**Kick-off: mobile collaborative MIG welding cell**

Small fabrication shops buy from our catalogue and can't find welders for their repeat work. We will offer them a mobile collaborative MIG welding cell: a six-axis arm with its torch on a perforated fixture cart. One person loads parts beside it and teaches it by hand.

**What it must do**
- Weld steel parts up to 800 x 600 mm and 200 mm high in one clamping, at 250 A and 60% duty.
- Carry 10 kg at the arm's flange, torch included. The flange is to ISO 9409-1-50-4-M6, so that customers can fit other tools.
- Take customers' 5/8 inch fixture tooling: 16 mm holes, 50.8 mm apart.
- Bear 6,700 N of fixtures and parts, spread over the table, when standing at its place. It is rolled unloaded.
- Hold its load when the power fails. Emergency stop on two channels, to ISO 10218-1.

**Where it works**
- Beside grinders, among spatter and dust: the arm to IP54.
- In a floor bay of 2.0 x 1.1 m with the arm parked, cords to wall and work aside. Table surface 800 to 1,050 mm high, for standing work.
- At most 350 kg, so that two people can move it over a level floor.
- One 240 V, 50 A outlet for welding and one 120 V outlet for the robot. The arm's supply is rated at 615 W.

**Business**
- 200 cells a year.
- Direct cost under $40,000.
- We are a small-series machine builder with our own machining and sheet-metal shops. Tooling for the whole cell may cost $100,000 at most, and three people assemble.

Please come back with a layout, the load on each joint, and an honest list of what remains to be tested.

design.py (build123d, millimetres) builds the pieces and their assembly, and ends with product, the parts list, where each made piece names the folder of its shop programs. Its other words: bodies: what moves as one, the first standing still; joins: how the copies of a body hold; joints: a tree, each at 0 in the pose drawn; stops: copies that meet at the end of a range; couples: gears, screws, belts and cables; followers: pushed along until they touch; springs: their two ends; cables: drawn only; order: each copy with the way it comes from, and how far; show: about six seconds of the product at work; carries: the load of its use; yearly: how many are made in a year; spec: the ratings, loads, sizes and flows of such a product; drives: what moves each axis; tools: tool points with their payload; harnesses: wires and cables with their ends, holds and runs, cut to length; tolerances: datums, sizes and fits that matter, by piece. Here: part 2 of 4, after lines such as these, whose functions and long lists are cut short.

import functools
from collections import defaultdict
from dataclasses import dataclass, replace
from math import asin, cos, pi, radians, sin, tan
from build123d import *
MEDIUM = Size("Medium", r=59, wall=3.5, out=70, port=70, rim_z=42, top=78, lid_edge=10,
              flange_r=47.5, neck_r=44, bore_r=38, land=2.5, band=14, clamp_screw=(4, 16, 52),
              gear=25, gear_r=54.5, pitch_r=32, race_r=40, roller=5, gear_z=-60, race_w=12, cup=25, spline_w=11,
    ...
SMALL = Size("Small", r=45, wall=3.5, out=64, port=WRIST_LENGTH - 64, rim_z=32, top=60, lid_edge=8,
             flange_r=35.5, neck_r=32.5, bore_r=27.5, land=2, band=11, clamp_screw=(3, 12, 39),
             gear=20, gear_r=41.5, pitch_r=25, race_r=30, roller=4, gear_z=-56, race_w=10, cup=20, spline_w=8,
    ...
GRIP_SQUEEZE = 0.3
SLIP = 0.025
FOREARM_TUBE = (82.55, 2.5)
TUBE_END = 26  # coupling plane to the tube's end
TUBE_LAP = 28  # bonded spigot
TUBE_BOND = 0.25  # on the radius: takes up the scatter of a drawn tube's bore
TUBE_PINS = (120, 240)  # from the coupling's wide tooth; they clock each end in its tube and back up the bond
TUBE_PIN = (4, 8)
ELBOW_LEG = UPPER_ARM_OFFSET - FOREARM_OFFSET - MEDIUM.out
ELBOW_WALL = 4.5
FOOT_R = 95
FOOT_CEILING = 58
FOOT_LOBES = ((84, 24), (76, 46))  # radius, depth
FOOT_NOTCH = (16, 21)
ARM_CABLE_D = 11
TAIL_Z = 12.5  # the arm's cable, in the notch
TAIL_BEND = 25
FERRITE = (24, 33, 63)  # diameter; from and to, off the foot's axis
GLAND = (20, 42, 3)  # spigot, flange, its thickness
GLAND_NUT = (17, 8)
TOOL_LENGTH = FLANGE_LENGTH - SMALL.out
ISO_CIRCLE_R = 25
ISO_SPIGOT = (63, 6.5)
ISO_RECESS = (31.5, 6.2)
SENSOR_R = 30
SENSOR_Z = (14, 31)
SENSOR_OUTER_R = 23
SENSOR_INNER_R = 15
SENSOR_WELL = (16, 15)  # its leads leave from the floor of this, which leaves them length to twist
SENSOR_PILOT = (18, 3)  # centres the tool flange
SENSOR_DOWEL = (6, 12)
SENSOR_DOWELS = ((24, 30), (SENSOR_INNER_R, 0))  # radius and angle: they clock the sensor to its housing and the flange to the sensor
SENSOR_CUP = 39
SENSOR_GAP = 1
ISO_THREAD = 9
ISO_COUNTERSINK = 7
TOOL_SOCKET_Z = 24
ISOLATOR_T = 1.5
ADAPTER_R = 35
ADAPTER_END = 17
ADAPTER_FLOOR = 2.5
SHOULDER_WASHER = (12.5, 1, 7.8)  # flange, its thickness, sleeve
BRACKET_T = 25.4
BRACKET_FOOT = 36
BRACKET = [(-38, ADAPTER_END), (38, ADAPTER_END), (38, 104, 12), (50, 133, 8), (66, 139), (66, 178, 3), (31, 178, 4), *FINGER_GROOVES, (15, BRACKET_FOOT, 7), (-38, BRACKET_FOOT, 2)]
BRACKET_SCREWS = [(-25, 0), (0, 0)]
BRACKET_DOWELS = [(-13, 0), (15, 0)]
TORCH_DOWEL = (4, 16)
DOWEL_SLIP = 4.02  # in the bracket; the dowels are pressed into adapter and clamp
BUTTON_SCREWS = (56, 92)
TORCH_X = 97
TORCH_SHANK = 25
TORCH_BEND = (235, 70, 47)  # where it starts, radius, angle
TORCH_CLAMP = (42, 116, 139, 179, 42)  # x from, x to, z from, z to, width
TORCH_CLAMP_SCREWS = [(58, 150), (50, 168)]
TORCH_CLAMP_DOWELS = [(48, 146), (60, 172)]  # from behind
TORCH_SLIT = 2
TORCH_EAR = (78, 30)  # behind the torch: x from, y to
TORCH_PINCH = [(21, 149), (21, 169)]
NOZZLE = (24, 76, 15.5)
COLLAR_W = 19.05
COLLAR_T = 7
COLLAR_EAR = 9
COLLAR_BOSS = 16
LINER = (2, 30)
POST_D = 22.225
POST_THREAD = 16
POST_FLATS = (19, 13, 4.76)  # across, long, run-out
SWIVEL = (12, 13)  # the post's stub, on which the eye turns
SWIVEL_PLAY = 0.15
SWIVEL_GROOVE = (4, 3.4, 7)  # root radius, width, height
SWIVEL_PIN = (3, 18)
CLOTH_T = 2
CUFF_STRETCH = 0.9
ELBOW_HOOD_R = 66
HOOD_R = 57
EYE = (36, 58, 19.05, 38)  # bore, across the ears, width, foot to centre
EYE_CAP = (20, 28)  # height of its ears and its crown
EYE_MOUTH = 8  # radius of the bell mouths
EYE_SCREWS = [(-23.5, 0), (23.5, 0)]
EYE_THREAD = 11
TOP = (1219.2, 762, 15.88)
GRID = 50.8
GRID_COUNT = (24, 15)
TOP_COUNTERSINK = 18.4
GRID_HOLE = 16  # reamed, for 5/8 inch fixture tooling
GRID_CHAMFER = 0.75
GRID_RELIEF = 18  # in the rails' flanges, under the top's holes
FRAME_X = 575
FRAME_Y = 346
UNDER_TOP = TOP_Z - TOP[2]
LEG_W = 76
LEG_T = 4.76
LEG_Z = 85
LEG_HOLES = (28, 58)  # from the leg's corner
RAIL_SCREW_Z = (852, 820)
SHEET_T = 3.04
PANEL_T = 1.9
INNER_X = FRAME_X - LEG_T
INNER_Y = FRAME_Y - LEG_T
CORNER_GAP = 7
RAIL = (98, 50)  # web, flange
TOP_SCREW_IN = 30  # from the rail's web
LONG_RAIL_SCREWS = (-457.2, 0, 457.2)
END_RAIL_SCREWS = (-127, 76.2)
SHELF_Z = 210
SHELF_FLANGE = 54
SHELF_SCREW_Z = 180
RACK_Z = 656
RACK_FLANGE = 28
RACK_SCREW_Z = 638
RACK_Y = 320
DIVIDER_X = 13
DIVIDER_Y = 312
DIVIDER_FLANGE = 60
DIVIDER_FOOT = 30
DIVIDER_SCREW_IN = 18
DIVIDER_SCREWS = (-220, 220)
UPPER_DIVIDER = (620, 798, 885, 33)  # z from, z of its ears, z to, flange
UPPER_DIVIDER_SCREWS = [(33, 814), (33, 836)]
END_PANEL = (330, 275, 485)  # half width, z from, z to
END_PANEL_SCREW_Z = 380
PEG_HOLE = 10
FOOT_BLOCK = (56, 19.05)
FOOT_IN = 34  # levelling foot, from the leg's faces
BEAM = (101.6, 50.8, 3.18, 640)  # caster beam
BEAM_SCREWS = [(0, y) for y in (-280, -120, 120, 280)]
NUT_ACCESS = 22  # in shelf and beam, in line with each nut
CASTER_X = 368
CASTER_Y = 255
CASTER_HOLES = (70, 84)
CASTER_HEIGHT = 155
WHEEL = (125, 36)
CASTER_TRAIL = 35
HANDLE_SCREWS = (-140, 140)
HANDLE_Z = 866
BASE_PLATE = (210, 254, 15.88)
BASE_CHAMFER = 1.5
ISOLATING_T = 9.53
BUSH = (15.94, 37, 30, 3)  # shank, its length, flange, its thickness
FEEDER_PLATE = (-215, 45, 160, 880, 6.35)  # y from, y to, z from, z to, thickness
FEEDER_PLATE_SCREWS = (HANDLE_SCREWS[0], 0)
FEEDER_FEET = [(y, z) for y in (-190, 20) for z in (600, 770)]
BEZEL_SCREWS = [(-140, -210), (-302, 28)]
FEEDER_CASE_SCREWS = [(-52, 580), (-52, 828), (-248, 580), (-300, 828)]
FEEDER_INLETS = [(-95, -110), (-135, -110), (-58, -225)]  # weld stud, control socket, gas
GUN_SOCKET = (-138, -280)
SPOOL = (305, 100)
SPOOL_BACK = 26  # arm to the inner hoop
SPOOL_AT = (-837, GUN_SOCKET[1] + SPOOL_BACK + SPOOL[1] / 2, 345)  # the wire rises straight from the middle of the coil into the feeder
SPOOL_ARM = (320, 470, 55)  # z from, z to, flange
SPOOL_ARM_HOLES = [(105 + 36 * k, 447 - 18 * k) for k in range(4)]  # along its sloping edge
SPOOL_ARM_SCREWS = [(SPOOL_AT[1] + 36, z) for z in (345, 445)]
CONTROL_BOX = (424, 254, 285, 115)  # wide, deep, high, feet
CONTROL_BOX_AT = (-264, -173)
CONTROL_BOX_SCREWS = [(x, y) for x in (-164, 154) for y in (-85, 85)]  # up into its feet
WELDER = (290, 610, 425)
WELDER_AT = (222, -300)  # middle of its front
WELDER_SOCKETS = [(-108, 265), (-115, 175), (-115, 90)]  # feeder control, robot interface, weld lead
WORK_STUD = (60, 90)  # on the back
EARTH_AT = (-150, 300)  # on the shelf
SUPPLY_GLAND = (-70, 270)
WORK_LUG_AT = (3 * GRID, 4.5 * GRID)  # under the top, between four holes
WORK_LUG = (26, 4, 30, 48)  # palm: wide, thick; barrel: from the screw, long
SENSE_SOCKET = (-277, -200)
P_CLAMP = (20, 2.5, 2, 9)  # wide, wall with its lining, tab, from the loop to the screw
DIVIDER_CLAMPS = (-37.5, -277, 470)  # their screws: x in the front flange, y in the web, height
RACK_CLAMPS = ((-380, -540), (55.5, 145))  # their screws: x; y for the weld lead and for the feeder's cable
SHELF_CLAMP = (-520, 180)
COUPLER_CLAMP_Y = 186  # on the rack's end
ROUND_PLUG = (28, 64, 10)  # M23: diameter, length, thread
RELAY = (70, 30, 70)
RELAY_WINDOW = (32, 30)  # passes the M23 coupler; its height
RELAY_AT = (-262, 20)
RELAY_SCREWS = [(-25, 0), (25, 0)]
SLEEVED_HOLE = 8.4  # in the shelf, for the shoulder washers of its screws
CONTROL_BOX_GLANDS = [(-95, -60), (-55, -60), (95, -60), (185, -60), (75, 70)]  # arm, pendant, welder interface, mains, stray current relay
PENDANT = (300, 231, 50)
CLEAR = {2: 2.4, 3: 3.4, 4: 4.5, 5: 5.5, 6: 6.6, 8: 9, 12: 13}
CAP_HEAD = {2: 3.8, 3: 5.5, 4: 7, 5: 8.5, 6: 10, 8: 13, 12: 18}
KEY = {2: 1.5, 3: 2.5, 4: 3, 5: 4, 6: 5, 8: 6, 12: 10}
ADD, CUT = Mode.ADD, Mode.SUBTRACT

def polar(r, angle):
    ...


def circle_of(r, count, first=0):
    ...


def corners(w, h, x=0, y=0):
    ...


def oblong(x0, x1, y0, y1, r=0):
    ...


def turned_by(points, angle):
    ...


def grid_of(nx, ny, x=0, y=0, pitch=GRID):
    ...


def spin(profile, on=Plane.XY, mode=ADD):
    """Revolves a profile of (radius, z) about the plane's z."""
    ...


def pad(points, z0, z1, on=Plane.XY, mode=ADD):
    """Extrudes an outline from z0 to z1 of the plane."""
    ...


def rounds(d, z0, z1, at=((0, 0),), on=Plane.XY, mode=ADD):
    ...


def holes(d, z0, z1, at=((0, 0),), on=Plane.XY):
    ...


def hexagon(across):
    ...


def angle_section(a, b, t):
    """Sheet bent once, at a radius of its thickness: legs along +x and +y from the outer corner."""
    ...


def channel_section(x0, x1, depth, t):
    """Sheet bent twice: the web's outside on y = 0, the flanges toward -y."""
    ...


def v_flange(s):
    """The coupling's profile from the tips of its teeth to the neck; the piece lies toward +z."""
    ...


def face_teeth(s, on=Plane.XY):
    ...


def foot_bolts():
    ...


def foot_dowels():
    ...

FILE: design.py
def make_cable_elbow():
    """The bend and the ferrite that are moulded on the cable behind the gland; they point toward -x."""
    (d, near, far), boot, z = FERRITE, ARM_CABLE_D + 2, TAIL_Z - FOOT_CEILING
    outlet = Plane((0, 0, z), z_dir=(-1, 0, 0))
    with BuildPart() as part:
        rounds(boot, z + TAIL_BEND, -GLAND[2] - GLAND_NUT[1])
        revolve(Face(Wire.make_circle(boot / 2, Plane.XY.offset(z + TAIL_BEND))), Axis((-TAIL_BEND, 0, z + TAIL_BEND), (0, 1, 0)), 90)
        rounds(boot, TAIL_BEND, near, on=outlet)
        spin([(0, near), (d / 2, near, 2), (d / 2, far, 2), (0, far)], outlet)
    return part.part


def make_notch_grommet():
    """Slit, and squeezed onto the cable between the foot's notch and the base plate; its flanges take a pull before the gland does."""
    (wide, high), inside = FOOT_NOTCH, 2 - FOOT_LOBES[0][0]
    with BuildPart() as part:
        pad(oblong(-wide / 2 - 0.2, wide / 2 + 0.2, 0, high + 0.2), -FOOT_R, inside, Plane.YZ)
        for x in (-FOOT_R - 3, inside):
            pad(oblong(-wide / 2 - 3, wide / 2 + 3, 0, high + 2, 1), x, x + 3, Plane.YZ)
        holes(ARM_CABLE_D - GRIP_SQUEEZE, -FOOT_R - 3, 0, [(0, TAIL_Z)], Plane.YZ)
    return part.part


def make_o_ring(bore, cord):
    with BuildPart() as part:
        Torus((bore + cord) / 2, cord / 2)
    return part.part


def make_round_plug(nut):
    """One half of the M23 pair, its mouth on z = 0: with the fluted coupling nut, or with the thread that this is screwed onto."""
    d, length, engaged = ROUND_PLUG
    r = d / 2
    with BuildPart() as part:
        spin([(0, 0), (r, 0), (r, length - 2), (r - 2, length), (0, length)])
        for z in (22, length - 14):
            spin(oblong(r - 0.8, r, z, z + 1.5), mode=CUT)
        if nut:
            holes(23, 0, engaged)
            holes(2, 4, 19, circle_of(r + 0.3, 12))
        else:
            rounds(23, 1 - engaged, 0)
    return part.part


def tube_end_profile(s, tube):
    r, spigot, end = tube[0] / 2, tube[0] / 2 - tube[1] - TUBE_BOND, TUBE_END + TUBE_LAP
    inside = [(spigot - 3, end), (spigot - 3, 18), (s.bore_r, 11)]
    return v_flange(s) + [(s.neck_r, s.shell), (s.port_r, s.shell), (s.port_r, s.shell + 3, 2), (r, TUBE_END - 2, 3), (r, TUBE_END),
                          (spigot, TUBE_END), (spigot, end - 1), (spigot - 0.6, end)] + inside


def pin_planes(tube, z, turn=0):
    """Where the pins of one end go into the tube's skin; z looks inward."""
    return [Plane((*polar(tube[0] / 2, a + turn), z), x_dir=(0, 0, 1), z_dir=(*polar(-1, a + turn), 0)) for a in TUBE_PINS]


def tube_pin_planes(tube, length, turn):
    return pin_planes(tube, TUBE_LAP / 2) + pin_planes(tube, length - TUBE_LAP / 2, turn)


def make_tube_end(s, tube):
    with BuildPart() as part:
        spin(tube_end_profile(s, tube))
        face_teeth(s)
        for plane in pin_planes(tube, TUBE_END + TUBE_LAP / 2):
            holes(TUBE_PIN[0], 0, TUBE_PIN[1], on=plane)
    return part.part


def make_tube(tube, length, turn=0):
    with BuildPart() as part:
        spin(oblong(tube[0] / 2 - tube[1], tube[0] / 2, 0, length))
        for plane in tube_pin_planes(tube, length, turn):
            holes(TUBE_PIN[0], -1, TUBE_PIN[1], on=plane)
    return part.part


def elbow_planes():
    """The couplings to the elbow joint (toward +z) and to the forearm (toward +x)."""
    return Plane((0, 0, ELBOW_LEG), x_dir=(1, 0, 0), z_dir=(0, 0, -1)), Plane((ELBOW_LEG, 0, 0), x_dir=(0, 0, 1), z_dir=(-1, 0, 0))


def elbow_bend(r, mode=ADD):
    bend = ELBOW_LEG - MEDIUM.shell
    revolve(Face(Wire.make_circle(r, Plane.XY.offset(bend))), Axis((bend, 0, bend), (0, -1, 0)), 90, mode=mode)


def elbow_skin():
    with BuildPart() as part:
        elbow_bend(MEDIUM.port_r)
    return part.part


def make_elbow():
    s = MEDIUM
    with BuildPart() as part:
        add(elbow_skin())
        add(elbow_room(), mode=CUT)
        for end in elbow_planes():
            spin(v_flange(s) + [(s.neck_r, s.shell), (s.bore_r, s.shell)], end)
            holes(2 * s.bore_r, 0, s.shell + ELBOW_WALL + 2, on=end)
            face_teeth(s, end)
    return part.part


@functools.cache
def elbow_room():
    """The cored inside of the bend, short of its two end walls."""
    with BuildPart() as part:
        elbow_bend(MEDIUM.port_r - ELBOW_WALL)
        for end in elbow_planes():
            split(bisect_by=end.offset(MEDIUM.shell + ELBOW_WALL + 1))
    return part.part


# ---- Tool flange ----
def sensor_housing_profile():
    s = SMALL
    return v_flange(s) + [(s.neck_r, s.shell), (s.r, s.shell), (s.r, SENSOR_CUP), (s.r - 5, SENSOR_CUP), (s.r - 5, SENSOR_Z[0] + 1.5), (SENSOR_R + 0.4, SENSOR_Z[0] + 1.5),
                          (SENSOR_R, SENSOR_Z[0] + 1.1), (SENSOR_R, SENSOR_Z[0]), (10, SENSOR_Z[0]), (10, 8), (s.bore_r, 8)]


def make_sensor_housing():
    with BuildPart() as part:
        spin(sensor_housing_profile())
        face_teeth(SMALL)
        holes(CLEAR[4], 8, SENSOR_Z[0], circle_of(SENSOR_OUTER_R, 6))
        holes(SENSOR_DOWEL[0], 8, SENSOR_Z[0], [polar(*SENSOR_DOWELS[0])])
        holes(8, SENSOR_R + 5, SMALL.r, [(0, TOOL_SOCKET_Z)], Plane.YZ)
        holes(12, SMALL.r - 0.8, SMALL.r, [(0, TOOL_SOCKET_Z)], Plane.YZ)
    return part.part


def make_force_sensor():
    """Each face has a pilot, and a radial slot for a dowel."""
    (z0, z1), pilot, top, half = SENSOR_Z, SENSOR_PILOT[0] / 2 - 0.01, SENSOR_Z[1] + SENSOR_PILOT[1], SENSOR_DOWEL[0] / 2 + 0.01
    with BuildPart() as part:
        spin([(0, z0), (SENSOR_R - 0.5, z0), (SENSOR_R - SLIP, z0 + 0.5), (SENSOR_R - SLIP, z1 - 2), (21, z1 - 2), (21, z1),
              (pilot, z1), (pilot, top - 0.5), (pilot - 0.5, top), (0, top)])
        for (r, angle), z in zip(SENSOR_DOWELS, SENSOR_Z):
            pad(turned_by(oblong(r - half - 0.2, r + half + 0.2, -half, half, half - 0.1), angle), z - SENSOR_DOWEL[1] / 2 - 0.5, z + SENSOR_DOWEL[1] / 2 + 0.5, mode=CUT)
        holes(SENSOR_WELL[0], z0, z0 + SENSOR_WELL[1])
        holes(4, z0, z0 + 9, circle_of(SENSOR_OUTER_R, 6))
        holes(CLEAR[5], z0, z1, circle_of(SENSOR_INNER_R, 6, 30))
        holes(9.2, z0, z1 - 8, circle_of(SENSOR_INNER_R, 6, 30))
    return part.part


def tool_flange_profile():
    r, back, step = SMALL.r, SENSOR_CUP + SENSOR_GAP, TOOL_LENGTH - ISO_SPIGOT[1]
    spigot, recess, floor = ISO_SPIGOT[0] / 2, ISO_RECESS[0] / 2, TOOL_LENGTH - ISO_RECESS[1]
    return [(0, SENSOR_Z[1]), (20.5, SENSOR_Z[1]), (20.5, back - 2), (29, back - 2), (29, back), (r, back), (r, step - 2), (r - 2, step), (spigot, step), (spigot, TOOL_LENGTH - 0.5), (spigot - 0.5, TOOL_LENGTH),
            (recess + 0.5, TOOL_LENGTH), (recess, TOOL_LENGTH - 0.5), (recess, floor), (0, floor)]


def make_tool_flange():
    """ISO 9409-1-50-4-M6."""
    with BuildPart() as part:
        spin(tool_flange_profile())
        holes(6, TOOL_LENGTH - ISO_THREAD, TOOL_LENGTH, circle_of(ISO_CIRCLE_R, 4, 45))
        holes(6, TOOL_LENGTH - 7, TOOL_LENGTH, [(ISO_CIRCLE_R, 0)])
        with Locations(*[(*p, TOOL_LENGTH) for p in circle_of(ISO_CIRCLE_R, 4, 45) + [(ISO_CIRCLE_R, 0)]]):
            CounterSinkHole(3, ISO_COUNTERSINK / 2, 2, counter_sink_angle=90)
        holes(5, SENSOR_Z[1], SENSOR_Z[1] + 9.5, circle_of(SENSOR_INNER_R, 6, 30))
        holes(SENSOR_PILOT[0], SENSOR_Z[1], SENSOR_Z[1] + SENSOR_PILOT[1] + 0.5)
        holes(SENSOR_DOWEL[0], SENSOR_Z[1], SENSOR_Z[1] + SENSOR_DOWEL[1] / 2, [polar(*SENSOR_DOWELS[1])])
    return part.part


def make_tool_socket():
    """M8, eight pins."""
    with BuildPart() as part:
        rounds(8, -5, 7)
        pad(hexagon(10), 0, 2.5)
    return part.part


def make_tool_plug():
    """Angled M8 plug: its lead leaves along +x."""
    with BuildPart() as part:
        spin([(4, 3), (5, 3), (5, 21, 2), (0, 21), (0, 7), (4, 7)])
        rounds(8, 0, 18, [(0, 15)], Plane.YZ)
    return part.part


# ---- Torch and its bracket ----
def isolator_profile():
    spigot = ISO_SPIGOT[0] / 2 + 0.1
    return [(10, 0), (spigot, 0), (spigot, -6), (39, -6), (40, -5), (40, 5), (39, 6), (ADAPTER_R + 0.1, 6), (ADAPTER_R + 0.1, ISOLATOR_T), (10, ISOLATOR_T)]


def make_torch_isolator():
    with BuildPart() as part:
        spin(isolator_profile())
        holes(CLEAR[6], 0, ISOLATOR_T, circle_of(ISO_CIRCLE_R, 4, 45) + [(ISO_CIRCLE_R, 0)])
    return part.part


def adapter_profile():
    return [(0, ISOLATOR_T), (ADAPTER_R - 0.6, ISOLATOR_T), (ADAPTER_R, ISOLATOR_T + 0.6), (ADAPTER_R, ADAPTER_END - 0.6), (ADAPTER_R - 0.6, ADAPTER_END), (0, ADAPTER_END)]


def make_torch_adapter():
    with BuildPart() as part:
        spin(adapter_profile())
        holes(SHOULDER_WASHER[2] + 0.2, 0, ADAPTER_END, circle_of(ISO_CIRCLE_R, 4, 45))
        holes(SHOULDER_WASHER[0] + 0.5, ISOLATOR_T + ADAPTER_FLOOR, ADAPTER_END, circle_of(ISO_CIRCLE_R, 4, 45))
        holes(6, 0, ADAPTER_END, BRACKET_SCREWS + [(ISO_CIRCLE_R, 0)])
        holes(TORCH_DOWEL[0], ADAPTER_END - TORCH_DOWEL[1] / 2, ADAPTER_END, BRACKET_DOWELS)
    return part.part


def make_shoulder_washer():
    """Keeps a flange screw off the adapter, or a screw of the control box off the shelf."""
    flange, t, sleeve = SHOULDER_WASHER
    with BuildPart() as part:
        spin([(3.15, -2), (sleeve / 2, -2), (sleeve / 2, 0), (flange / 2, 0), (flange / 2, t), (3.15, t)])
    return part.part


def make_torch_bracket():
    with BuildPart() as part:
        pad(BRACKET, -BRACKET_T / 2, BRACKET_T / 2, Plane.XZ)
        holes(CLEAR[6], ADAPTER_END, BRACKET_FOOT, BRACKET_SCREWS)
        holes(CLEAR[6], -BRACKET_T, BRACKET_T, TORCH_CLAMP_SCREWS, Plane.XZ)
        holes(DOWEL_SLIP, ADAPTER_END, ADAPTER_END + TORCH_DOWEL[1] / 2 + 1, BRACKET_DOWELS)
        holes(DOWEL_SLIP, -BRACKET_T, BRACKET_T, TORCH_CLAMP_DOWELS, Plane.XZ)
        holes(4, 28, 38, [(0, z) for z in BUTTON_SCREWS], Plane.YZ)
    return part.part


def torch_clamp_outline():
    (x0, x1, _, _, w), (ear_x, ear_y) = TORCH_CLAMP, TORCH_EAR
    fork = BRACKET_T / 2 + 0.1
    return [(x0, -w / 2, 1), (x1, -w / 2, 10), (x1, ear_y, 3), (ear_x + 6, ear_y, 3), (ear_x - 3, w / 2, 7), (x0, w / 2, 1), (x0, fork), (72.6, fork, 6.5), (72.6, -fork, 6.5), (x0, -fork)]


def make_torch_clamp():
    """Forked over the bracket and dowelled to it. The slit opens to the back, clear of the fork: two pinch screws alone hold and free the torch."""
    _, x1, z0, z1, w = TORCH_CLAMP
    with BuildPart() as part:
        pad(torch_clamp_outline(), z0, z1)
        holes(TORCH_SHANK, z0, z1, [(TORCH_X, 0)])
        pad(oblong(TORCH_X - TORCH_SLIT / 2, TORCH_X + TORCH_SLIT / 2, 0, TORCH_EAR[1]), z0, z1, mode=CUT)
        holes(CLEAR[6], 0, w, TORCH_CLAMP_SCREWS, Plane.XZ)
        holes(6, -w, 0, TORCH_CLAMP_SCREWS, Plane.XZ)
        holes(TORCH_DOWEL[0], -w, 0, TORCH_CLAMP_DOWELS, Plane.XZ)
        holes(CLEAR[6], TORCH_X, x1, TORCH_PINCH, Plane.YZ)
        holes(6, TORCH_X - 13, TORCH_X, TORCH_PINCH, Plane.YZ)
    return part.part


def make_guide_button():
    """The hand-guiding button in its box."""
    with BuildPart() as part:
        pad([(38, 48), (70, 48, 3), (70, 88, 6), (58, 100, 3), (38, 100)], -15, 15, Plane.XZ)
        spin([(0, 15), (10, 15), (10, 17), (8, 17), (8, 19.5, 1), (0, 19.5)], Plane.XZ.shift_origin((54, 0, 74)))
        holes(CLEAR[4], 38, 70, [(0, z) for z in BUTTON_SCREWS], Plane.YZ)
        holes(8, 42, 70, [(0, z) for z in BUTTON_SCREWS], Plane.YZ)
    return part.part


def make_torch_body():
    z0, z1 = TORCH_CLAMP[2:4]
    with BuildPart() as part:
        spin([(0, -3), (18, -3, 2), (18, 40), (20, 44), (20, z0, 2), (TORCH_SHANK / 2, z0), (TORCH_SHANK / 2, z1 + 3), (8, z1 + 3), (8, z1 - 17), (0, z1 - 17)])
        holes(7, -3, z1)
        for z in (6, 16, 26):
            spin(oblong(16.5, 19, z, z + 3), mode=CUT)
    return part.part


def nozzle_plane():
    start, r, angle = TORCH_BEND
    return Plane(Pos(-r, 0, start) * Rot(0, -angle, 0) * Pos(r, 0, 40))


def make_torch_neck():
    start, r, angle = TORCH_BEND
    with BuildPart() as part:
        spin(oblong(3.5, 8, TORCH_CLAMP[3] - 13, TORCH_CLAMP[3] + 3))
        for d, mode in ((17, ADD), (7, CUT)):
            rounds(d, TORCH_CLAMP[3] + 3, start, mode=mode)
            revolve(Face(Wire.make_circle(d / 2, Plane.XY.offset(start))), Axis((-r, 0, start), (0, -1, 0)), angle, mode=mode)
            rounds(d, -40, 20, on=nozzle_plane(), mode=mode)
        spin(oblong(8, 11.5, -8, 0), nozzle_plane())
    return part.part


def make_nozzle():
    d, length, mouth = NOZZLE
    with BuildPart() as part:
        spin([(8.5, 0), (d / 2, 0), (d / 2, length - 18), (mouth / 2 + 1.5, length), (mouth / 2, length), (10, length - 18), (10, 20), (8.5, 20)])
    return part.part


def make_contact_tip():
    """Gas diffuser, contact tip and the wire that sticks out of it."""
    with BuildPart() as part:
        spin([(0, 42), (3.5, 42), (3.5, 20), (7, 20), (7, 46), (4, 49), (4, 70), (2.5, 75), (0.6, 75), (0.6, 88), (0, 88)])
        holes(2.5, -8, 8, [(0, 36)], Plane.XZ)
    return part.part


# ---- Bundle supports ----
def collar_bore(tube):
    return tube[0] / 2 + LINER[0] - 0.2


def collar_screws(tube):
    return [(way * (collar_bore(tube) + COLLAR_T + 7), COLLAR_W / 2) for way in (-1, 1)]


def collar_outline(tube, boss):
    """Half a ring with two ears, before it is bored."""
    r, gap, half = collar_bore(tube) + COLLAR_T, 1, 12
    a, b = asin((COLLAR_EAR + 5) / r), pi / 2 - (asin((half + 5) / r) if boss else 0)
    reach = r / cos((b - a) / 2)
    side = [(r + 13, gap), (r + 13, COLLAR_EAR, 1), ((r - COLLAR_EAR * sin(a)) / cos(a), COLLAR_EAR, 4.5), (reach * cos((a + b) / 2), reach * sin((a + b) / 2), r - 0.1)]
    if boss:
        side += [(half, (r - half * cos(b)) / sin(b), 4.5), (half, r - COLLAR_T + COLLAR_BOSS)]
    return side + [(-p[0], *p[1:]) for p in side[::-1]]


def make_collar(tube, boss):
    """The saddle carries the post and is tapped; the strap has clearance holes."""
    r = collar_bore(tube)
    with BuildPart() as part:
        pad(collar_outline(tube, boss), 0, COLLAR_W)
        holes(2 * r, 0, COLLAR_W)
        holes(5 if boss else CLEAR[5], -COLLAR_EAR, 0, collar_screws(tube), Plane.XZ)
        if boss:
            holes(8, -r - COLLAR_BOSS, 0, [(0, COLLAR_W / 2)], Plane.XZ)
    return part.part


def make_post(length):
    """It is tightened on its stud by the flats; the eye swivels on its stub, and so finds the bundle's direction."""
    (d, long), (root, wide, high), (across, flat, run_out) = SWIVEL, SWIVEL_GROOVE, POST_FLATS
    with BuildPart() as part:
        spin([(0, 0), (POST_D / 2, 0), (POST_D / 2, length), (d / 2, length), (d / 2, length + long - 0.5), (d / 2 - 0.5, length + long), (0, length + long)])
        spin(oblong(root, d, length + high - wide / 2, length + high + wide / 2), mode=CUT)
        holes(8, 0, POST_THREAD)
        for side in (-1, 1):
            pad(oblong(side * across / 2, side * POST_D, -flat, flat, run_out), -POST_D, POST_D, Plane.XZ, CUT)
    return part.part


def eye_outline(cap):
    """Half of a bundle eye before it is bored; the eye's centre is the origin, and the half lies toward +y."""
    _, across, _, foot = EYE
    (ear, crown), r = EYE_CAP, across / 2
    side = [(r, 0), (r, ear, 1.5), (18, ear, 4.5), (11, crown, 10)] if cap else [(r, 0), (r, 18, 8), (11, foot)]
    return side + [(-p[0], *p[1:]) for p in side[::-1]]


def swivel_pins():
    """They cross the eye's foot, and lie in the stub's groove."""
    root, _, high = SWIVEL_GROOVE
    return [(side * (root + 0.2 + SWIVEL_PIN[0] / 2), EYE[3] - high) for side in (-1, 1)]


def make_eye_half(cap):
    """The eye opens, so that the made-up bundle is laid in from the side."""
    bore, _, w, foot = EYE
    with BuildPart() as part:
        pad(eye_outline(cap), -w / 2, w / 2)
        holes(bore, -w, w)
        fillet(part.edges().filter_by(GeomType.CIRCLE).sort_by(SortBy.RADIUS)[-2:], EYE_MOUTH)
        if cap:
            holes(CLEAR[4], -EYE_CAP[0], 0, EYE_SCREWS, Plane.XZ)
        else:
            holes(4, -EYE_THREAD, 0, EYE_SCREWS, Plane.XZ)
            holes(SWIVEL[0] + SWIVEL_PLAY, -foot, SWIVEL[1] + 0.5 - foot, on=Plane.XZ)
            holes(SWIVEL_PIN[0], -w, w, swivel_pins())
    return part.part


# ---- Jacket ----
def creased(rows, inset, twist):
    """Cloth round the z axis, through rows of (z, radius, depth of the creases)."""
    count, sections = 36, []
    for z, r, depth in rows:
        points = []
        for k in range(count):
            a = 2 * pi * k / count
            crease = 0.55 * sin(5 * a + twist * z) + 0.3 * sin(8 * a + 1.9 * twist * z + 1) + 0.15 * sin(3 * a - 2.3 * twist * z)
            points.append(Vector(*polar(r - inset + depth * crease, 180 + 360 * k / count), z))
        sections.append(Wire([Edge.make_spline(points, periodic=True, parameters=list(range(count + 1)))]))
    return Solid.make_loft(sections)


def make_sleeve(length, mouth_r, slack_r, twist):
    """From a cuff on the forearm tube at z = 0 to a wide mouth."""
    cuff, rows = FOREARM_TUBE[0] / 2 + CLOTH_T - CUFF_STRETCH, []
    for k in range(13):
        u = k / 12
        flare = max(0, (u - 0.5) / 0.5)
        r = cuff + (slack_r - cuff) * min(1, u / 0.25) + (mouth_r - slack_r) * sin(flare * pi / 2) ** 2
        rows.append((length * u, r, 5 * min(1, u / 0.3, (1 - u) / 0.3)))
    with BuildPart() as part:
        add(creased(rows, 0, twist))
        add(creased(rows, CLOTH_T, twist), mode=CUT)
    return part.part


def make_hood(stub):
    """A bag over a wrist joint: a cuff at the output end, a short sleeve over the side port, gathered over the lid."""
    s, slack_r = SMALL, HOOD_R
    cuff, low, top = s.r + CLOTH_T - 0.1, s.shell - s.out + 3, s.top + 3
    shape = [(cuff, 0), (slack_r - 5, 1.5), (slack_r - 1, 2.5), (slack_r, 2.5), (slack_r, 2.5), (slack_r, 2.5), (slack_r - 1, 2.5), (slack_r - 3.5, 2.5), (s.r, 3)]
    rows = [(low + (top - low) * k / 8, *row) for k, row in enumerate(shape)]
    with BuildPart() as part:
        add(creased(rows, 0, 0.06))
        add(creased([(top - 1, s.r - 5, 4), (top + 4, s.r - 18, 6), (top + 7, 9, 3)], 0, 0.06))
        rounds(2 * (s.r + 2 + CLOTH_T), 0, stub, on=Plane.YZ)
        add(creased(rows, CLOTH_T, 0.06).split(Plane.XY.offset(top - CLOTH_T), Keep.BOTTOM), mode=CUT)
        holes(2 * (s.r + 2), 0, stub, on=Plane.YZ)
    return part.part


def make_elbow_hood():
    """Two panels, seamed along the mitre, and a padded rim."""
    r, end, mitre = ELBOW_HOOD_R, ELBOW_LEG + MEDIUM.shell, Plane((0, 0, 0), z_dir=(-1, 0, 1))
    with BuildPart() as part:
        spin([(0, -r), (r, -r, r - 8), (r, end), (r - CLOTH_T, end), (r - CLOTH_T, CLOTH_T - r, r - 8 - CLOTH_T), (0, CLOTH_T - r)])
        split(bisect_by=mitre)
        mirror(about=mitre)
        spin([(r - 1, r + 1), (r + 15, r + 1, 4.5), (r + 15, r + 11, 4.5), (r - 1, r + 11)])
    return part.part


# ---- Cart ----
def top_screws():
    long_rails = [(x, way * (INNER_Y - TOP_SCREW_IN)) for x in LONG_RAIL_SCREWS for way in (-1, 1)]
    return long_rails + [(way * (INNER_X - TOP_SCREW_IN), -way * y) for y in END_RAIL_SCREWS for way in (-1, 1)]


def top_outline():
    return oblong(-TOP[0] / 2, TOP[0] / 2, -TOP[1] / 2, TOP[1] / 2, 4)


def make_top():
    with BuildPart() as part:
        pad(top_outline(), 0, TOP[2])
        with Locations(*[(x, y, TOP[2]) for x, y in top_screws()]):
            CounterSinkHole(CLEAR[8] / 2, TOP_COUNTERSINK / 2, counter_sink_angle=90)
        with Locations(*[(x, y, TOP[2]) for x, y in grid_of(*GRID_COUNT)]):
            CounterSinkHole(GRID_HOLE / 2, GRID_HOLE / 2 + GRID_CHAMFER, TOP[2], counter_sink_angle=90)
        holes(12, 0, TOP[2], [WORK_LUG_AT])
    return part.part


def leg_screws():
    """On each face of a leg: distance from its corner, height."""
    return list(zip(LEG_HOLES, RAIL_SCREW_Z)) + [(u, SHELF_SCREW_Z) for u in LEG_HOLES]


def make_leg():
    with BuildPart() as part:
        pad(angle_section(LEG_W, LEG_W, LEG_T), LEG_Z, UNDER_TOP)
        for face in (Plane.XZ, Plane.YZ):
            holes(CLEAR[8], -LEG_T, LEG_T, leg_screws(), face)
            holes(CLEAR[8], -LEG_T, LEG_T, [(LEG_HOLES[1], z) for z in (RACK_SCREW_Z, END_PANEL_SCREW_Z)], face)
    return part.part


def foot_block_outline():
    far = LEG_T + FOOT_BLOCK[0]
    return [(LEG_T + 7, LEG_T), (far, LEG_T), (far, far, 12), (LEG_T, far), (LEG_T, LEG_T + 7)]


def make_foot_block():
    with BuildPart() as part:
        pad(foot_block_outline(), 0, FOOT_BLOCK[1])
        holes(16, 0, FOOT_BLOCK[1], [(FOOT_IN, FOOT_IN)])
    return part.part


def rail_holes(half):
    """Holes in a rail's web (along it, height) and in its flange (along it), for a frame of that half width."""
    web = [(way * (half - u), z) for u, z in zip(LEG_HOLES, RAIL_SCREW_Z) for way in (-1, 1)]
    if half == FRAME_X:
        return web + [(way * x, z) for x, z in UPPER_DIVIDER_SCREWS for way in (-1, 1)], LONG_RAIL_SCREWS
    return web + [(x, HANDLE_Z) for x in (*HANDLE_SCREWS, 0)], [-y for y in END_RAIL_SCREWS]


def rail_ends(half):
    """Half the length of the web and of the flange; an end rail's flange stops short of the long rails'."""
    end = half - LEG_T - CORNER_GAP
    return end, end if half == FRAME_X else INNER_Y - RAIL[1] - 1


def rail_reliefs(half):
    """Where the top's holes lie over a rail's flange: along it, and from its web."""
    rows = [(x, y + INNER_Y) if half == FRAME_X else (y, x + INNER_X) for x, y in grid_of(*GRID_COUNT)]
    return [(u, v) for u, v in rows if 0 < v < RAIL[1] and abs(u) < rail_ends(half)[1]]


def make_rail(half):
    """The web's outside is y = 0, the flange points to +y."""
    web, flange = rail_holes(half)
    end, short = rail_ends(half)
    with BuildPart() as part:
        pad([(p[0], UNDER_TOP - p[1], *p[2:]) for p in angle_section(RAIL[1], RAIL[0], SHEET_T)], -short, short, Plane.YZ)
        pad(oblong(-end, end, UNDER_TOP - RAIL[0], UNDER_TOP - CORNER_GAP - 1), -SHEET_T, 0, Plane.XZ)
        holes(CLEAR[8], -SHEET_T, 0, web, Plane.XZ)
        holes(CLEAR[8] + 1, UNDER_TOP - SHEET_T, UNDER_TOP, [(x, TOP_SCREW_IN) for x in flange])
        holes(GRID_RELIEF, UNDER_TOP - SHEET_T, UNDER_TOP, rail_reliefs(half))
    return part.part


def tray(x0, x1, y, depth, t):
    """A sheet with its top on z = 0 and four flanges bent down."""
    pad(channel_section(x0, x1, depth, t), CORNER_GAP - y, y - CORNER_GAP, Plane.XZ)
    pad(channel_section(-y, y, depth, t), x0 + CORNER_GAP, x1 - CORNER_GAP, Plane.YZ)


def beam_holes():
    return [p for way in (-1, 1) for p in corners(*CASTER_HOLES, 0, way * CASTER_Y)]


def over_beams(points):
    return [(way * CASTER_X + x, y) for way in (-1, 1) for x, y in points]


def welder_feet():
    w, d, _ = WELDER
    return corners(w - 130, d - 260, 0, d / 2)


def unit_screws():
    """The control box, the power source and the relay are screwed to the shelf from below."""
    return [[(x0 + x, y0 + y) for x, y in feet] for (x0, y0), feet in ((CONTROL_BOX_AT, CONTROL_BOX_SCREWS), (WELDER_AT, welder_feet()), (RELAY_AT, RELAY_SCREWS))]


def shelf_holes():
    """In the deck, in the long flanges (x), and in the end flanges (y)."""
    deck = over_beams(BEAM_SCREWS) + [EARTH_AT, SHELF_CLAMP] + [(DIVIDER_X - DIVIDER_SCREW_IN, y) for y in DIVIDER_SCREWS]
    return deck, [way * (FRAME_X - u) for way in (-1, 1) for u in LEG_HOLES], [way * (FRAME_Y - u) for way in (-1, 1) for u in LEG_HOLES] + list(FEEDER_PLATE_SCREWS)

def make_shelf():
    (deck, along, across), (controller, welder, relay) = shelf_holes(), unit_screws()
    with BuildPart() as part:
        tray(-INNER_X, INNER_X, INNER_Y, SHELF_FLANGE, SHEET_T)
        holes(CLEAR[8], -SHEET_T, 0, deck)
        holes(SLEEVED_HOLE, -SHEET_T, 0, controller)
        holes(CLEAR[6], -SHEET_T, 0, welder + relay)
        holes(NUT_ACCESS, -SHEET_T, 0, over_beams(beam_holes()))
        holes(CLEAR[8], -FRAME_Y, FRAME_Y, [(x, SHELF_SCREW_Z - SHELF_Z) for x in along], Plane.XZ)
        holes(CLEAR[8], -FRAME_X, FRAME_X, [(y, SHELF_SCREW_Z - SHELF_Z) for y in across], Plane.YZ)
    return part.part


def rack_screws():
    return [way * (FRAME_Y - LEG_HOLES[1]) for way in (-1, 1)]


def rack_pegs():
    return grid_of(10, 11, (DIVIDER_X - INNER_X) / 2)


def rack_clamps():
    return [(x, y) for y in RACK_CLAMPS[1] for x in RACK_CLAMPS[0]]


def make_rack():
    with BuildPart() as part:
        tray(-INNER_X, DIVIDER_X + PANEL_T, RACK_Y, RACK_FLANGE, PANEL_T)
        holes(CLEAR[8], -FRAME_X, FRAME_X, [(y, RACK_SCREW_Z - RACK_Z) for y in (*rack_screws(), COUPLER_CLAMP_Y)], Plane.YZ)
        holes(CLEAR[8], -PANEL_T, 0, rack_clamps())
        holes(GRID_HOLE, -PANEL_T, 0, rack_pegs())
    return part.part


def divider_pegs():
    """In the web (y, z) and in the two flanges (x, z)."""
    return grid_of(5, 4, 0, 430, 2 * GRID), [(x, 615 - 31 * k) for x in (-18, -48) for k in range(4)]


def make_divider():
    """The web's outside is x = 0."""
    (web, flanges), (clamp_x, clamp_y, clamp_z) = divider_pegs(), DIVIDER_CLAMPS
    with BuildPart() as part:
        pad([(p[1], p[0], *p[2:]) for p in channel_section(-DIVIDER_Y, DIVIDER_Y, DIVIDER_FLANGE, PANEL_T)], SHELF_Z + CORNER_GAP, RACK_Z - CORNER_GAP)
        pad([(-p[0], SHELF_Z + p[1], *p[2:]) for p in angle_section(DIVIDER_FOOT, DIVIDER_FOOT, PANEL_T)], CORNER_GAP - DIVIDER_Y, DIVIDER_Y - CORNER_GAP, Plane.XZ)
        holes(CLEAR[8], SHELF_Z, SHELF_Z + PANEL_T, [(-DIVIDER_SCREW_IN, y) for y in DIVIDER_SCREWS])
        holes(CLEAR[8], -PANEL_T, 0, [(y, RACK_SCREW_Z) for y in rack_screws()] + [(clamp_y, clamp_z)], Plane.YZ)
        holes(CLEAR[8], 0, DIVIDER_Y, [(clamp_x, clamp_z)], Plane.XZ)
        holes(PEG_HOLE, -PANEL_T, 0, web, Plane.YZ)
        holes(PEG_HOLE, -DIVIDER_Y, DIVIDER_Y, flanges, Plane.XZ)
    return part.part


def upper_divider_screws():
    """In its flanges: from the web's back, height."""
    return [(x - DIVIDER_X - PANEL_T, z) for x, z in UPPER_DIVIDER_SCREWS]


def make_upper_divider():
    """Carries the divider on up to the long rails; the web's back is x = 0."""
    low, ear, high, flange = UPPER_DIVIDER
    half = INNER_Y - SHEET_T
    with BuildPart() as part:
        pad([(-p[1], p[0], *p[2:]) for p in channel_section(-half, half, flange, PANEL_T)], ear, high)
        pad(oblong(0, PANEL_T, -DIVIDER_Y, DIVIDER_Y), low, ear)
        holes(CLEAR[8], 0, PANEL_T, [(y, RACK_SCREW_Z) for y in rack_screws()], Plane.YZ)
        holes(CLEAR[8], -half, half, upper_divider_screws(), Plane.XZ)
    return part.part


def end_panel_outline():
    half, low, high = END_PANEL
    return oblong(-half, half, low, high, 5)


def make_end_panel():
    with BuildPart() as part:
        pad(end_panel_outline(), 0, PANEL_T)
        holes(CLEAR[8], 0, PANEL_T, [(y, END_PANEL_SCREW_Z) for y in rack_screws()])
    return part.part


def beam_drilling():
    """Diameter, wall (1 is the upper) and places. Each screw clamps one wall, and is reached through the other."""
    return [(CLEAR[8], 1, BEAM_SCREWS), (NUT_ACCESS, 1, beam_holes()), (CLEAR[8], -1, beam_holes()), (NUT_ACCESS, -1, BEAM_SCREWS)]


def make_caster_beam():
    w, h, t, length = BEAM
    with BuildPart() as part:
        pad(oblong(-w / 2, w / 2, -h / 2, h / 2, 2 * t), -length / 2, length / 2, Plane.XZ)
        pad(oblong(t - w / 2, w / 2 - t, t - h / 2, h / 2 - t, t), -length / 2, length / 2, Plane.XZ, CUT)
        for d, side, points in beam_drilling():
            holes(d, 0, side * h, points)
    return part.part


def caster_plate():
    pad(oblong(-47, 47, -55, 55, 8), -5, 0)
    holes(CLEAR[8], -5, 0, corners(*CASTER_HOLES))


def caster_fork(z, trail):
    axle, half = WHEEL[0] / 2 - CASTER_HEIGHT, WHEEL[1] / 2 + 5
    pad([(-26, z), (26 + trail / 2, z), (trail + 24, axle - 16, 14), (trail - 24, axle - 16, 14)], -half - 4, half + 4, Plane.XZ)
    pad(oblong(-60, 90, -CASTER_HEIGHT, z - 4), -half, half, Plane.XZ, CUT)
    rounds(12, -half, half, [(trail, axle)], Plane.XZ)
    for way in (-1, 1):
        pad([(trail + x, axle + y) for x, y in hexagon(18)], way * (half + 4), way * (half + 11), Plane.XZ)


def make_rigid_caster():
    with BuildPart() as part:
        caster_plate()
        caster_fork(-5, 0)
    return part.part


def make_swivel_plate():
    with BuildPart() as part:
        caster_plate()
        rounds(66, -13, -5)
        rounds(14, -21, -13)
        rounds(22, -25, -21)
    return part.part


def make_swivel_fork():
    with BuildPart() as part:
        caster_fork(-16.9, CASTER_TRAIL)
        rounds(66, -16.9, -13.1)
        pad([(40, -20), (40, -17), (92, -17, 6), (122, -42), (120, -44), (91, -20, 3)], -18, 18, Plane.XZ)  # brake pedal
        holes(14.1, -25, 0)
        for way in (-1, 1):  # rivets of the brake
            rounds(9, way * (WHEEL[1] / 2 + 9), way * (WHEEL[1] / 2 + 11), [(30, -34), (32, -52)], Plane.XZ)
    return part.part


def make_wheel_hub():
    r, w = WHEEL[0] / 2 - 14, WHEEL[1] / 2
    side = [(6.05, w + 4.8), (14, w + 4.8), (16, 8), (r - 6, 8), (r - 4, w), (r, w)]
    with BuildPart() as part:
        spin(side + [(x, -z) for x, z in side[::-1]])
    return part.part


def make_tyre():
    r, w = WHEEL[0] / 2, WHEEL[1] / 2
    with BuildPart() as part:
        spin([(r - 14, -w), (r, -w, 8), (r, w, 8), (r - 14, w)])
    return part.part


def make_levelling_foot():
    with BuildPart() as part:
        spin([(0, 0), (40, 0), (40, 8, 3), (14, 22), (0, 22)])
        pad(hexagon(24), 22, 36)
        rounds(16, 36, 135)
    return part.part


def make_handle_bracket():
    with BuildPart() as part:
        pad([(0, -22), (108, -18, 16), (108, 18, 16), (0, 22)], -16, 16, Plane.XZ)
        holes(25.4, -16, 16, [(88, 0)], Plane.XZ)
        holes(8, 0, 16, on=Plane.YZ)
    return part.part


def make_handle_bar():
    with BuildPart() as part:
        rounds(25.4, HANDLE_SCREWS[0] - 16, HANDLE_SCREWS[1] + 16, [(88, 0)], Plane.XZ)
    return part.part


# ---- Isolating base ----
def base_outline():
    return oblong(-BASE_PLATE[0] / 2, BASE_PLATE[0] / 2, -BASE_PLATE[1] / 2, BASE_PLATE[1] / 2, 12)


def base_bolts():
    return corners(2 * GRID, 4 * GRID)


def make_base_plate():
    with BuildPart() as part:
        pad(base_outline(), 0, BASE_PLATE[2])
        chamfer(part.faces().sort_by(Axis.Z)[-1].edges(), BASE_CHAMFER)
        holes(GRID_HOLE, 0, BASE_PLATE[2], base_bolts()[::2])  # reamed: these two bushes locate the arm on the table
        holes(GRID_HOLE + 0.5, 0, BASE_PLATE[2], base_bolts()[1::2])
        holes(8, 0, BASE_PLATE[2], foot_bolts() + foot_dowels())
    return part.part


def make_isolating_plate():
    with BuildPart() as part:
        pad(base_outline(), 0, ISOLATING_T)
        holes(GRID_HOLE + 0.5, 0, ISOLATING_T, base_bolts())
    return part.part


def isolating_bush_profile():
    shank, length, flange, t = BUSH
    r = shank / 2
    return [(6.25, -length), (r - 0.5, -length), (r, 0.5 - length), (r, 0), (flange / 2, 0), (flange / 2, t), (6.25, t)]


def make_isolating_bush():
    """Keeps a table bolt off the base plate, and reaches on into the top's reamed hole as a dowel."""
    with BuildPart() as part:
        spin(isolating_bush_profile())
    return part.part


def make_bolt_cap():
    with BuildPart() as part:
        spin([(15.1, -8.5), (16.5, -8.5), (16.5, 16, 6), (0, 16), (0, 12.1), (8.75, 12.1), (8.75, 0.1), (15.1, 0.1)])
    return part.part


# ---- Wire feeder and spool ----
def feeder_plate_holes():
    return [(y, z) for y in FEEDER_PLATE_SCREWS for z in (SHELF_SCREW_Z, HANDLE_Z)]


def make_feeder_plate():
    with BuildPart() as part:
        pad(oblong(*FEEDER_PLATE[:4], 10), 0, FEEDER_PLATE[4])
        pad(feeder_plate_window(), 0, FEEDER_PLATE[4], mode=CUT)
        holes(CLEAR[8], 0, FEEDER_PLATE[4], feeder_plate_holes() + FEEDER_FEET + SPOOL_ARM_SCREWS)
    return part.part


def feeder_plate_window():
    return oblong(-120, -35, 230, 560, 20)


def spool_arm_outline():
    """x runs from the feeder plate toward the spool."""
    reach, z = -SPOOL_AT[0] - INNER_X - FEEDER_PLATE[4], SPOOL_AT[2]
    return [(30, SPOOL_ARM[0]), (reach + 35, z - 35, 20), (reach + 35, z + 25, 20), (95, SPOOL_ARM[1], 20), (30, SPOOL_ARM[1])], (reach, z)


def make_spool_arm():
    blade, (reach, z) = spool_arm_outline()
    with BuildPart() as part:
        pad([(-p[0], *p[1:]) for p in angle_section(30, SPOOL_ARM[2], LEG_T)], *SPOOL_ARM[:2])
        pad([(-p[0], *p[1:]) for p in blade], -LEG_T, 0, Plane.XZ)
        holes(CLEAR[12], -LEG_T, 0, [(-reach, z)], Plane.XZ)
        holes(CLEAR[6], -LEG_T, 0, [(-u, v) for u, v in SPOOL_ARM_HOLES], Plane.XZ)
        holes(CLEAR[8], -LEG_T, 0, [(y - SPOOL_AT[1], z) for y, z in SPOOL_ARM_SCREWS], Plane.YZ)
    return part.part


def make_spool_spindle():
    with BuildPart() as part:
        spin([(0, 0), (22, 0), (22, 12), (12, 12), (12, 150), (17, 150), (17, 160, 3), (0, 160)])
        holes(12, 0, 24)
    return part.part


def make_spool_hub():
    """For spools with a 52 bore."""
    with BuildPart() as part:
        spin([(12.05, 12.1), (62, 12.1), (62, 22), (25.5, 22), (25.5, 130), (34, 130), (34, 149.9, 4), (12.05, 149.9)])
        rounds(9, 22, 36, [polar(44.5, 39.2)])  # drive pin
    return part.part


def make_spool_carrier():
    """Wire basket: two hoops, each on eight spokes, and eight cross bars that carry the coil."""
    r, z0 = SPOOL[0] / 2, SPOOL_BACK
    with BuildPart() as part:
        for z in (z0, z0 + SPOOL[1]):
            spin([(r - 3, z - 3), (r + 3, z - 3, 2.8), (r + 3, z + 3, 2.8), (r - 3, z + 3)])
            spin(oblong(25.5, 32, z - 4, z + 4))
            with Locations(*[Rot(0, 0, 45 * k + 30) * Pos((r + 30) / 2, 0, z) * Rot(0, 90, 0) for k in range(8)]):
                Cylinder(2.5, r - 30, rotation=(0, 0, 90))
        rounds(3.6, z0, z0 + SPOOL[1], circle_of(95, 8, 30))
    return part.part


def make_feeder_case():
    """Stood on end, its panel upward; x = 0 is the feeder plate."""
    with BuildPart() as part:
        pad([(-34, -240), (-34, -330, 8), (-254, -330, 22), (-254, -240), (-251, -240), (-251, -327, 19), (-37, -327, 5), (-37, -240)], 600, 880)  # door
        pad([(-30, 856), (-30, 890), (-260, 890), (-260, 877)], 230, 340, Plane.XZ, CUT)
        pad(oblong(-92, -50, 724, 756, 3), 328.5, 330, Plane.XZ, CUT)
        pad(oblong(-80, -56, 731, 749, 2), 328.5, 333, Plane.XZ)  # latch
        pad([(-34, 560, 6), (-34, 850), (-326, 850), (-262, 560, 10)], -55, 240, Plane.XZ)
        rounds(11, -58, -55, FEEDER_CASE_SCREWS, Plane.XZ)
        rounds(30, -34, 0, FEEDER_FEET, Plane.YZ)
        holes(8, -16, 0, FEEDER_FEET, Plane.YZ)
        pad(oblong(-190, -95, 690, 840, 10), 240, 310, Plane.XZ)  # drive rolls
        rounds(12, 560, 690, [GUN_SOCKET])  # inlet guide for the wire
        spin([(0, 560), (5, 560), (2, 570), (2, 808), (0, 808)], Plane(Pos(*GUN_SOCKET)), CUT)
        holes(16, 808, 840, [GUN_SOCKET])
        rounds(26, 535, 560, FEEDER_INLETS)
        holes(6, 835, 850, BEZEL_SCREWS)
    return part.part


def make_feeder_bezel():
    with BuildPart() as part:
        pad([(-34, 850), (-110, 893, 4), (-334, 893, 4), (-326, 850)], -58, 240, Plane.XZ)
        pad(oblong(-318, -124, -226, 44, 8), 866, 893, mode=CUT)
        rounds(34, 866, 886, [(-200, -150), (-200, -30)])
        pad(oblong(-290, -250, -170, -10, 2), 866, 869)
        spin([(0, 866), (14, 866), (14, 930, 10), (0, 930)], Plane(Pos(*SENSE_SOCKET)))  # plug of the sense lead
        holes(CLEAR[6], 850, 866, BEZEL_SCREWS)
        holes(12, 854, 866, BEZEL_SCREWS)
    return part.part


def make_gun_plug():
    """The torch bundle's end in the feeder, with its coiled guard."""
    with BuildPart() as part:
        spin([(0, -30), (8, -30), (8, 0), (24, 0), (24, 60), (27, 64), (27, 95, 3), (20, 105), (20, 240), (0, 240)])
        for k in range(9):
            spin([(15, -3), (26, -3, 2.8), (26, 3, 2.8), (15, 3)], Plane(Pos(0, 0, 114 + 14.5 * k) * Rot(0, 8, 0)))
        holes(7, -30, 240)
    return part.part


# ---- Power source, control box and pendant ----
def make_welder_case():
    """The middle of its front is the origin."""
    w, d, h = WELDER
    with BuildPart() as part:
        pad([(-w / 2, 12), (w / 2, 12), (w / 2, h, 36), (-w / 2, h, 36)], 55 - d, -55, Plane.XZ)
        rounds(36, 0, 12, welder_feet())
        holes(6, 0, 12, welder_feet())
        for x in (-88, 88):  # creases along the top
            pad([(x - 7, h), (x, h - 4), (x + 7, h)], 55 - d, -55, Plane.XZ, CUT)
        for way in (-1, 1):
            with Locations(*[(way * w / 2, d - 150, 70 + 22 * k) for k in range(7)]):
                Box(6, 120, 8, mode=CUT)
            rounds(11, way * w / 2, way * (w / 2 + 3), corners(d - 150, 300, d / 2, 195), Plane.YZ)
    return part.part


def welder_bezel():
    w, _, h = WELDER
    pad([(-w / 2, 8, 8), (w / 2, 8, 8), (w / 2, h, 36), (-w / 2, h, 36)], -55, 0, Plane.XZ)
    pad([(-1, 305), (16, 380), (55, h + 1), (-1, h + 1)], -w, w, Plane.YZ, CUT)
    pad(oblong(-70, 70, -4, 52, 10), h - 16, h + 4)  # carrying handle
    pad(oblong(-52, 52, 14, 36, 6), h - 16, h + 4, mode=CUT)


def make_welder_back():
    with BuildPart() as part:
        welder_bezel()
        rounds(34, 0, 26, [WORK_STUD, SUPPLY_GLAND], Plane.XZ)
    return part.part


def make_welder_front():
    with BuildPart() as part:
        welder_bezel()
        with Locations(*[(x, 0, 40 + 14.5 * k) for x in (-46, 44) for k in range(11)]):
            Box(82, 16, 9, mode=CUT)  # louvres
        pad(oblong(-80, 132, 205, 300, 5), 0, 6, Plane.XZ)  # door over the controls
        pad(oblong(-55, 60, 325, 365, 3), -16, 0, Plane.XZ, CUT)  # meters
        spin([(0, -14), (20, -14), (17, 14, 3), (0, 14)], Plane.XZ.shift_origin((104, 0, 345)))
        rounds(14, -14, -4, [(-104, 345)], Plane.XZ)  # set-up button
        pad(oblong(98, 128, 110, 160, 3), 0, 8, Plane.XZ)  # power switch
        rounds(34, 0, 26, WELDER_SOCKETS, Plane.XZ)
    return part.part


def make_control_box():
    w, d, h, feet = CONTROL_BOX
    with BuildPart() as part:
        pad(oblong(-w / 2, w / 2, feet, feet + h, 6), d / 2 - 20, d / 2, Plane.XZ)  # door
        fillet(part.faces().sort_by(Axis.Y)[0].edges(), 3)
        for x in (-91, 91):  # pegs for the pendant
            spin([(0, 0), (5, 0), (5, 8), (10, 8), (10, 12, 1.5), (0, 12)], Plane.XZ.offset(d / 2).shift_origin((x, -d / 2, feet + 201)))
        rounds(28, d / 2, d / 2 + 4, [(-166, feet + 145)], Plane.XZ)  # lock
        pad(oblong(-168, -164, feet + 137, feet + 153), d / 2 + 1, d / 2 + 4, Plane.XZ, CUT)
        rounds(7, d / 2, d / 2 + 2, [(0, feet + 14)], Plane.XZ)  # screw head
        pad(oblong(-w / 2 + 3, w / 2 - 3, feet + 3, feet + h - 3, 4), -d / 2, d / 2 - 20, Plane.XZ)
        for x in (-152, 142):
            pad([(-100, 0), (-70, 0), (-55, 70, 10), (55, 70, 10), (70, 0), (100, 0), (85, feet + 3), (-85, feet + 3)], x - 20, x + 20, Plane.YZ)
            for way in (-1, 1):
                pad([(x + way * 20, 16), (x + way * 20, feet + 3), (x + way * 10, feet + 3)], -100, 100, Plane.XZ, CUT)
        holes(6, 0, 12, CONTROL_BOX_SCREWS)
        top = feet + h - 3
        pad([(-65, top), (-53, top), (-53, top + 22, 5), (53, top + 22, 5), (53, top), (65, top), (65, top + 33, 12), (-65, top + 33, 12)], -9, 9, Plane.XZ)
        for way in (-1, 1):
            with Locations(*[(way * (w / 2 - 3), 10, feet + 90 + 14 * k) for k in range(8)]):
                Box(6, 120, 7, mode=CUT)  # filtered vents
        rounds(24, feet - 12, feet + 3, CONTROL_BOX_GLANDS)
    return part.part


def pendant_screen(room=0):
    return oblong(-129 - room, 129 + room, -95 - room, 67 + room, 2 + room)


def make_pendant():
    w, d, h = PENDANT
    with BuildPart() as part:
        pad([(-w / 2, -d / 2, 24), (w / 2, -d / 2, 24), (w / 2, d / 2 - 23, 18), (w / 4, d / 2, 60), (-w / 4, d / 2, 60), (-w / 2, d / 2 - 23, 18)], 0, h)
        fillet(part.edges().filter_by(Plane.XY), 11)
        pad(pendant_screen(1.5), h - 3, h, mode=CUT)
        with Locations(*[(12 * k, -d / 2, h - 17) for k in range(-10, 11) if abs(k) > 1]):
            Box(6, 4, 6, mode=CUT)
        spin([(0, 0), (9.5, 0), (8.5, 2), (7, 2), (7, 0.8), (6.3, 0.8), (6.3, 1.8), (0, 1.8)], Plane(Pos(25, 90, h)))  # power button in its bezel
        spin([(0, 0), (9, 0), (6, 26), (0, 26)], Plane((0, -d / 2, 20), z_dir=(0, -1, 0)))
    return part.part


def make_pendant_screen():
    with BuildPart() as part:
        pad(pendant_screen(), PENDANT[2] - 3, PENDANT[2] - 1)
    return part.part


def make_stop_button():
    with BuildPart() as part:
        spin([(0, 0), (19, 0), (18, 4), (11, 4), (11, 9), (16, 9), (15, 24, 3), (11, 24), (10.5, 23.2), (0, 23.2)])
    return part.part


def make_work_lug():
    """Angled tube lug: its palm bears on z = 0, and its barrel stands toward +y."""
    wide, t, reach, length = WORK_LUG
    with BuildPart() as part:
        pad(oblong(-wide / 2, wide / 2, -wide / 2, reach + 11, 8), 0, t)
        rounds(20, t, length, [(0, reach)])
        holes(CLEAR[12], 0, t)
    return part.part


def clamp_centre(d):
    """Of the loop of a P-clamp: from its screw, and above the face that it is screwed to."""
    _, wall, _, reach = P_CLAMP
    return d / 2 + wall + reach, d / 2 + wall


def make_p_clamp(d):
    """The screw stands on the origin; the cable runs along x."""
    (wide, _, tab, reach), (y, z) = P_CLAMP, clamp_centre(d)
    with BuildPart() as part:
        pad([(-reach, 0), (y + z, 0, z - 0.1), (y + z, 2 * z, z - 0.1), (y - z, 2 * z, z - 0.1), (y - z, tab, 1), (-reach, tab)], -wide / 2, wide / 2, Plane.YZ)
        holes(d, -wide, wide, [(y, z)], Plane.YZ)
        holes(8.4, 0, tab)
    return part.part


def make_stray_current_relay():
    """The arm's cable runs through its window, along y."""
    (w, d, h), (window, z) = RELAY, RELAY_WINDOW
    with BuildPart() as part:
        pad([(-w / 2, 0), (w / 2, 0), (w / 2, h, 8), (-w / 2, h, 8)], -d / 2, d / 2, Plane.XZ)
        holes(window, -d, d, [(0, z)], Plane.XZ)
        holes(6, 0, 12, RELAY_SCREWS)
    return part.part


def make_tie_mount():
    with BuildPart() as part:
        pad(oblong(-12.5, 12.5, -12.5, 12.5, 2), 0, 1.5)
        pad(oblong(-5, 5, -3, 3), 1.5, 5)
        pad(oblong(-2.8, 2.8, -3, 3), 1.5, 3.5, mode=CUT)
    return part.part


# ---- Standard parts ----
def make_cap_screw(m, length):
    with BuildPart() as part:
        spin([(0, -length), (m / 2, -length), (m / 2, 0), (CAP_HEAD[m] / 2, 0), (CAP_HEAD[m] / 2, m), (0, m)])
        pad(hexagon(KEY[m]), m / 2, m, mode=CUT)
    return part.part


def make_button_screw(m, length):
    r, high = {3: 5.7, 4: 7.6, 6: 10.5, 8: 14}[m] / 2, 0.55 * m
    with BuildPart() as part:
        spin([(0, -length), (m / 2, -length), (m / 2, 0), (r, 0), (r, 0.15 * high), (0.8 * r, 0.6 * high), (0.45 * r, high), (0, high)])
        pad(hexagon({3: 2, 4: 2.5, 6: 4, 8: 5}[m] * 0.98), 0.35 * high, high, mode=CUT)
    return part.part


def make_countersunk_screw(m, length):
    r = 1.12 * m
    with BuildPart() as part:
        spin([(0, -length), (m / 2, -length), (m / 2, m / 2 - r), (r, 0), (0, 0)])
        pad(hexagon(5), -3.5, 0, mode=CUT)
    return part.part


def make_nut(m, across, high):
    with BuildPart() as part:
        pad(hexagon(across), 0, high)
        holes(m, 0, high)
    return part.part


def make_insert_nut(m, across, high, whole):
    with BuildPart() as part:
        pad(hexagon(across), 0, high)
        spin([(0, high), (0.47 * across, high), (0.4 * across, whole), (0, whole)])
        holes(m, 0, whole)
    return part.part


def make_set_screw(m, length):
    with BuildPart() as part:
        rounds(m, -length, 0)
        pad(hexagon(m / 2), -0.39 * length, 0, mode=CUT)
    return part.part


def make_pin(d, z0, z1):
    with BuildPart() as part:
        rounds(d, z0, z1)
    return part.part


# ---- Where everything stands, what moves together, and the order of assembly ----
PLACES, BODIES, JOINS = defaultdict(list), defaultdict(list), []
JOINTS, COUPLES, FOLLOWERS, STOPS, SPRINGS, DRIVES, ORDER, REAMED_TOGETHER = [], [], [], [], [], [], [], []
UP, DOWN = (0, 0, 1), (0, 0, -1)
FLIP = Rot(180, 0, 0)
BY_THE_FRONT, BY_THE_END = [(0, 0, -90), (0, -800, 0)], [(0, 0, -90), (1300, 0, 0)]  # ways out of the frame


def at(place, x=0, y=0, z=0):
    return [round(v, 4) for v in (place * Pos(x, y, z)).position]


def way(place, x, y, z):
    return [round(v, 7) for v in ((place * Pos(x, y, z)).position - place.position).normalized()]


def frame(origin, x, z):
    return Plane(tuple(origin), x_dir=tuple(x), z_dir=tuple(z)).location


def facing(origin, z):
    return Plane(tuple(origin), z_dir=tuple(z)).location


def copy_of(piece, body, place):
    PLACES[piece].append(place)
    BODIES[body].append(f"{piece}-{len(PLACES[piece])}")
    return BODIES[body][-1]


def step(steps, names, come, travel=60, then=()):
    """come: a word for what is fitted in place, or the way it comes from; then: further moves of that way out."""
    if not steps:
        steps.append({"put": names})
    elif isinstance(come, str):
        steps.append({"put": names, "in_place": come})
    elif then:
        steps.append({"put": names, "path": [[travel * v for v in come], *then]})
    else:
        steps.append({"put": names, "from": list(come), "travel": travel})


def put(steps, piece, body, place, come=None, travel=60, then=()):
    """Places one copy or several in one step; they come along their own z unless another way is given."""
    places = place if isinstance(place, list) else [place]
    names = [copy_of(piece, body, p) for p in places]
    step(steps, names, come or way(places[0], *UP), travel, then)
    return names if isinstance(place, list) else names[0]


def put_group(steps, name, group, come, travel):
    steps.append({"group": name, "steps": group})
    step(steps, ["@" + name], come, travel)


def put_unit(steps, parts, place, come, travel=60):
    """The parts (piece, body) of one bought unit."""
    names = [copy_of(piece, body, place) for piece, body in parts]
    step(steps, names, come, travel)
    return names
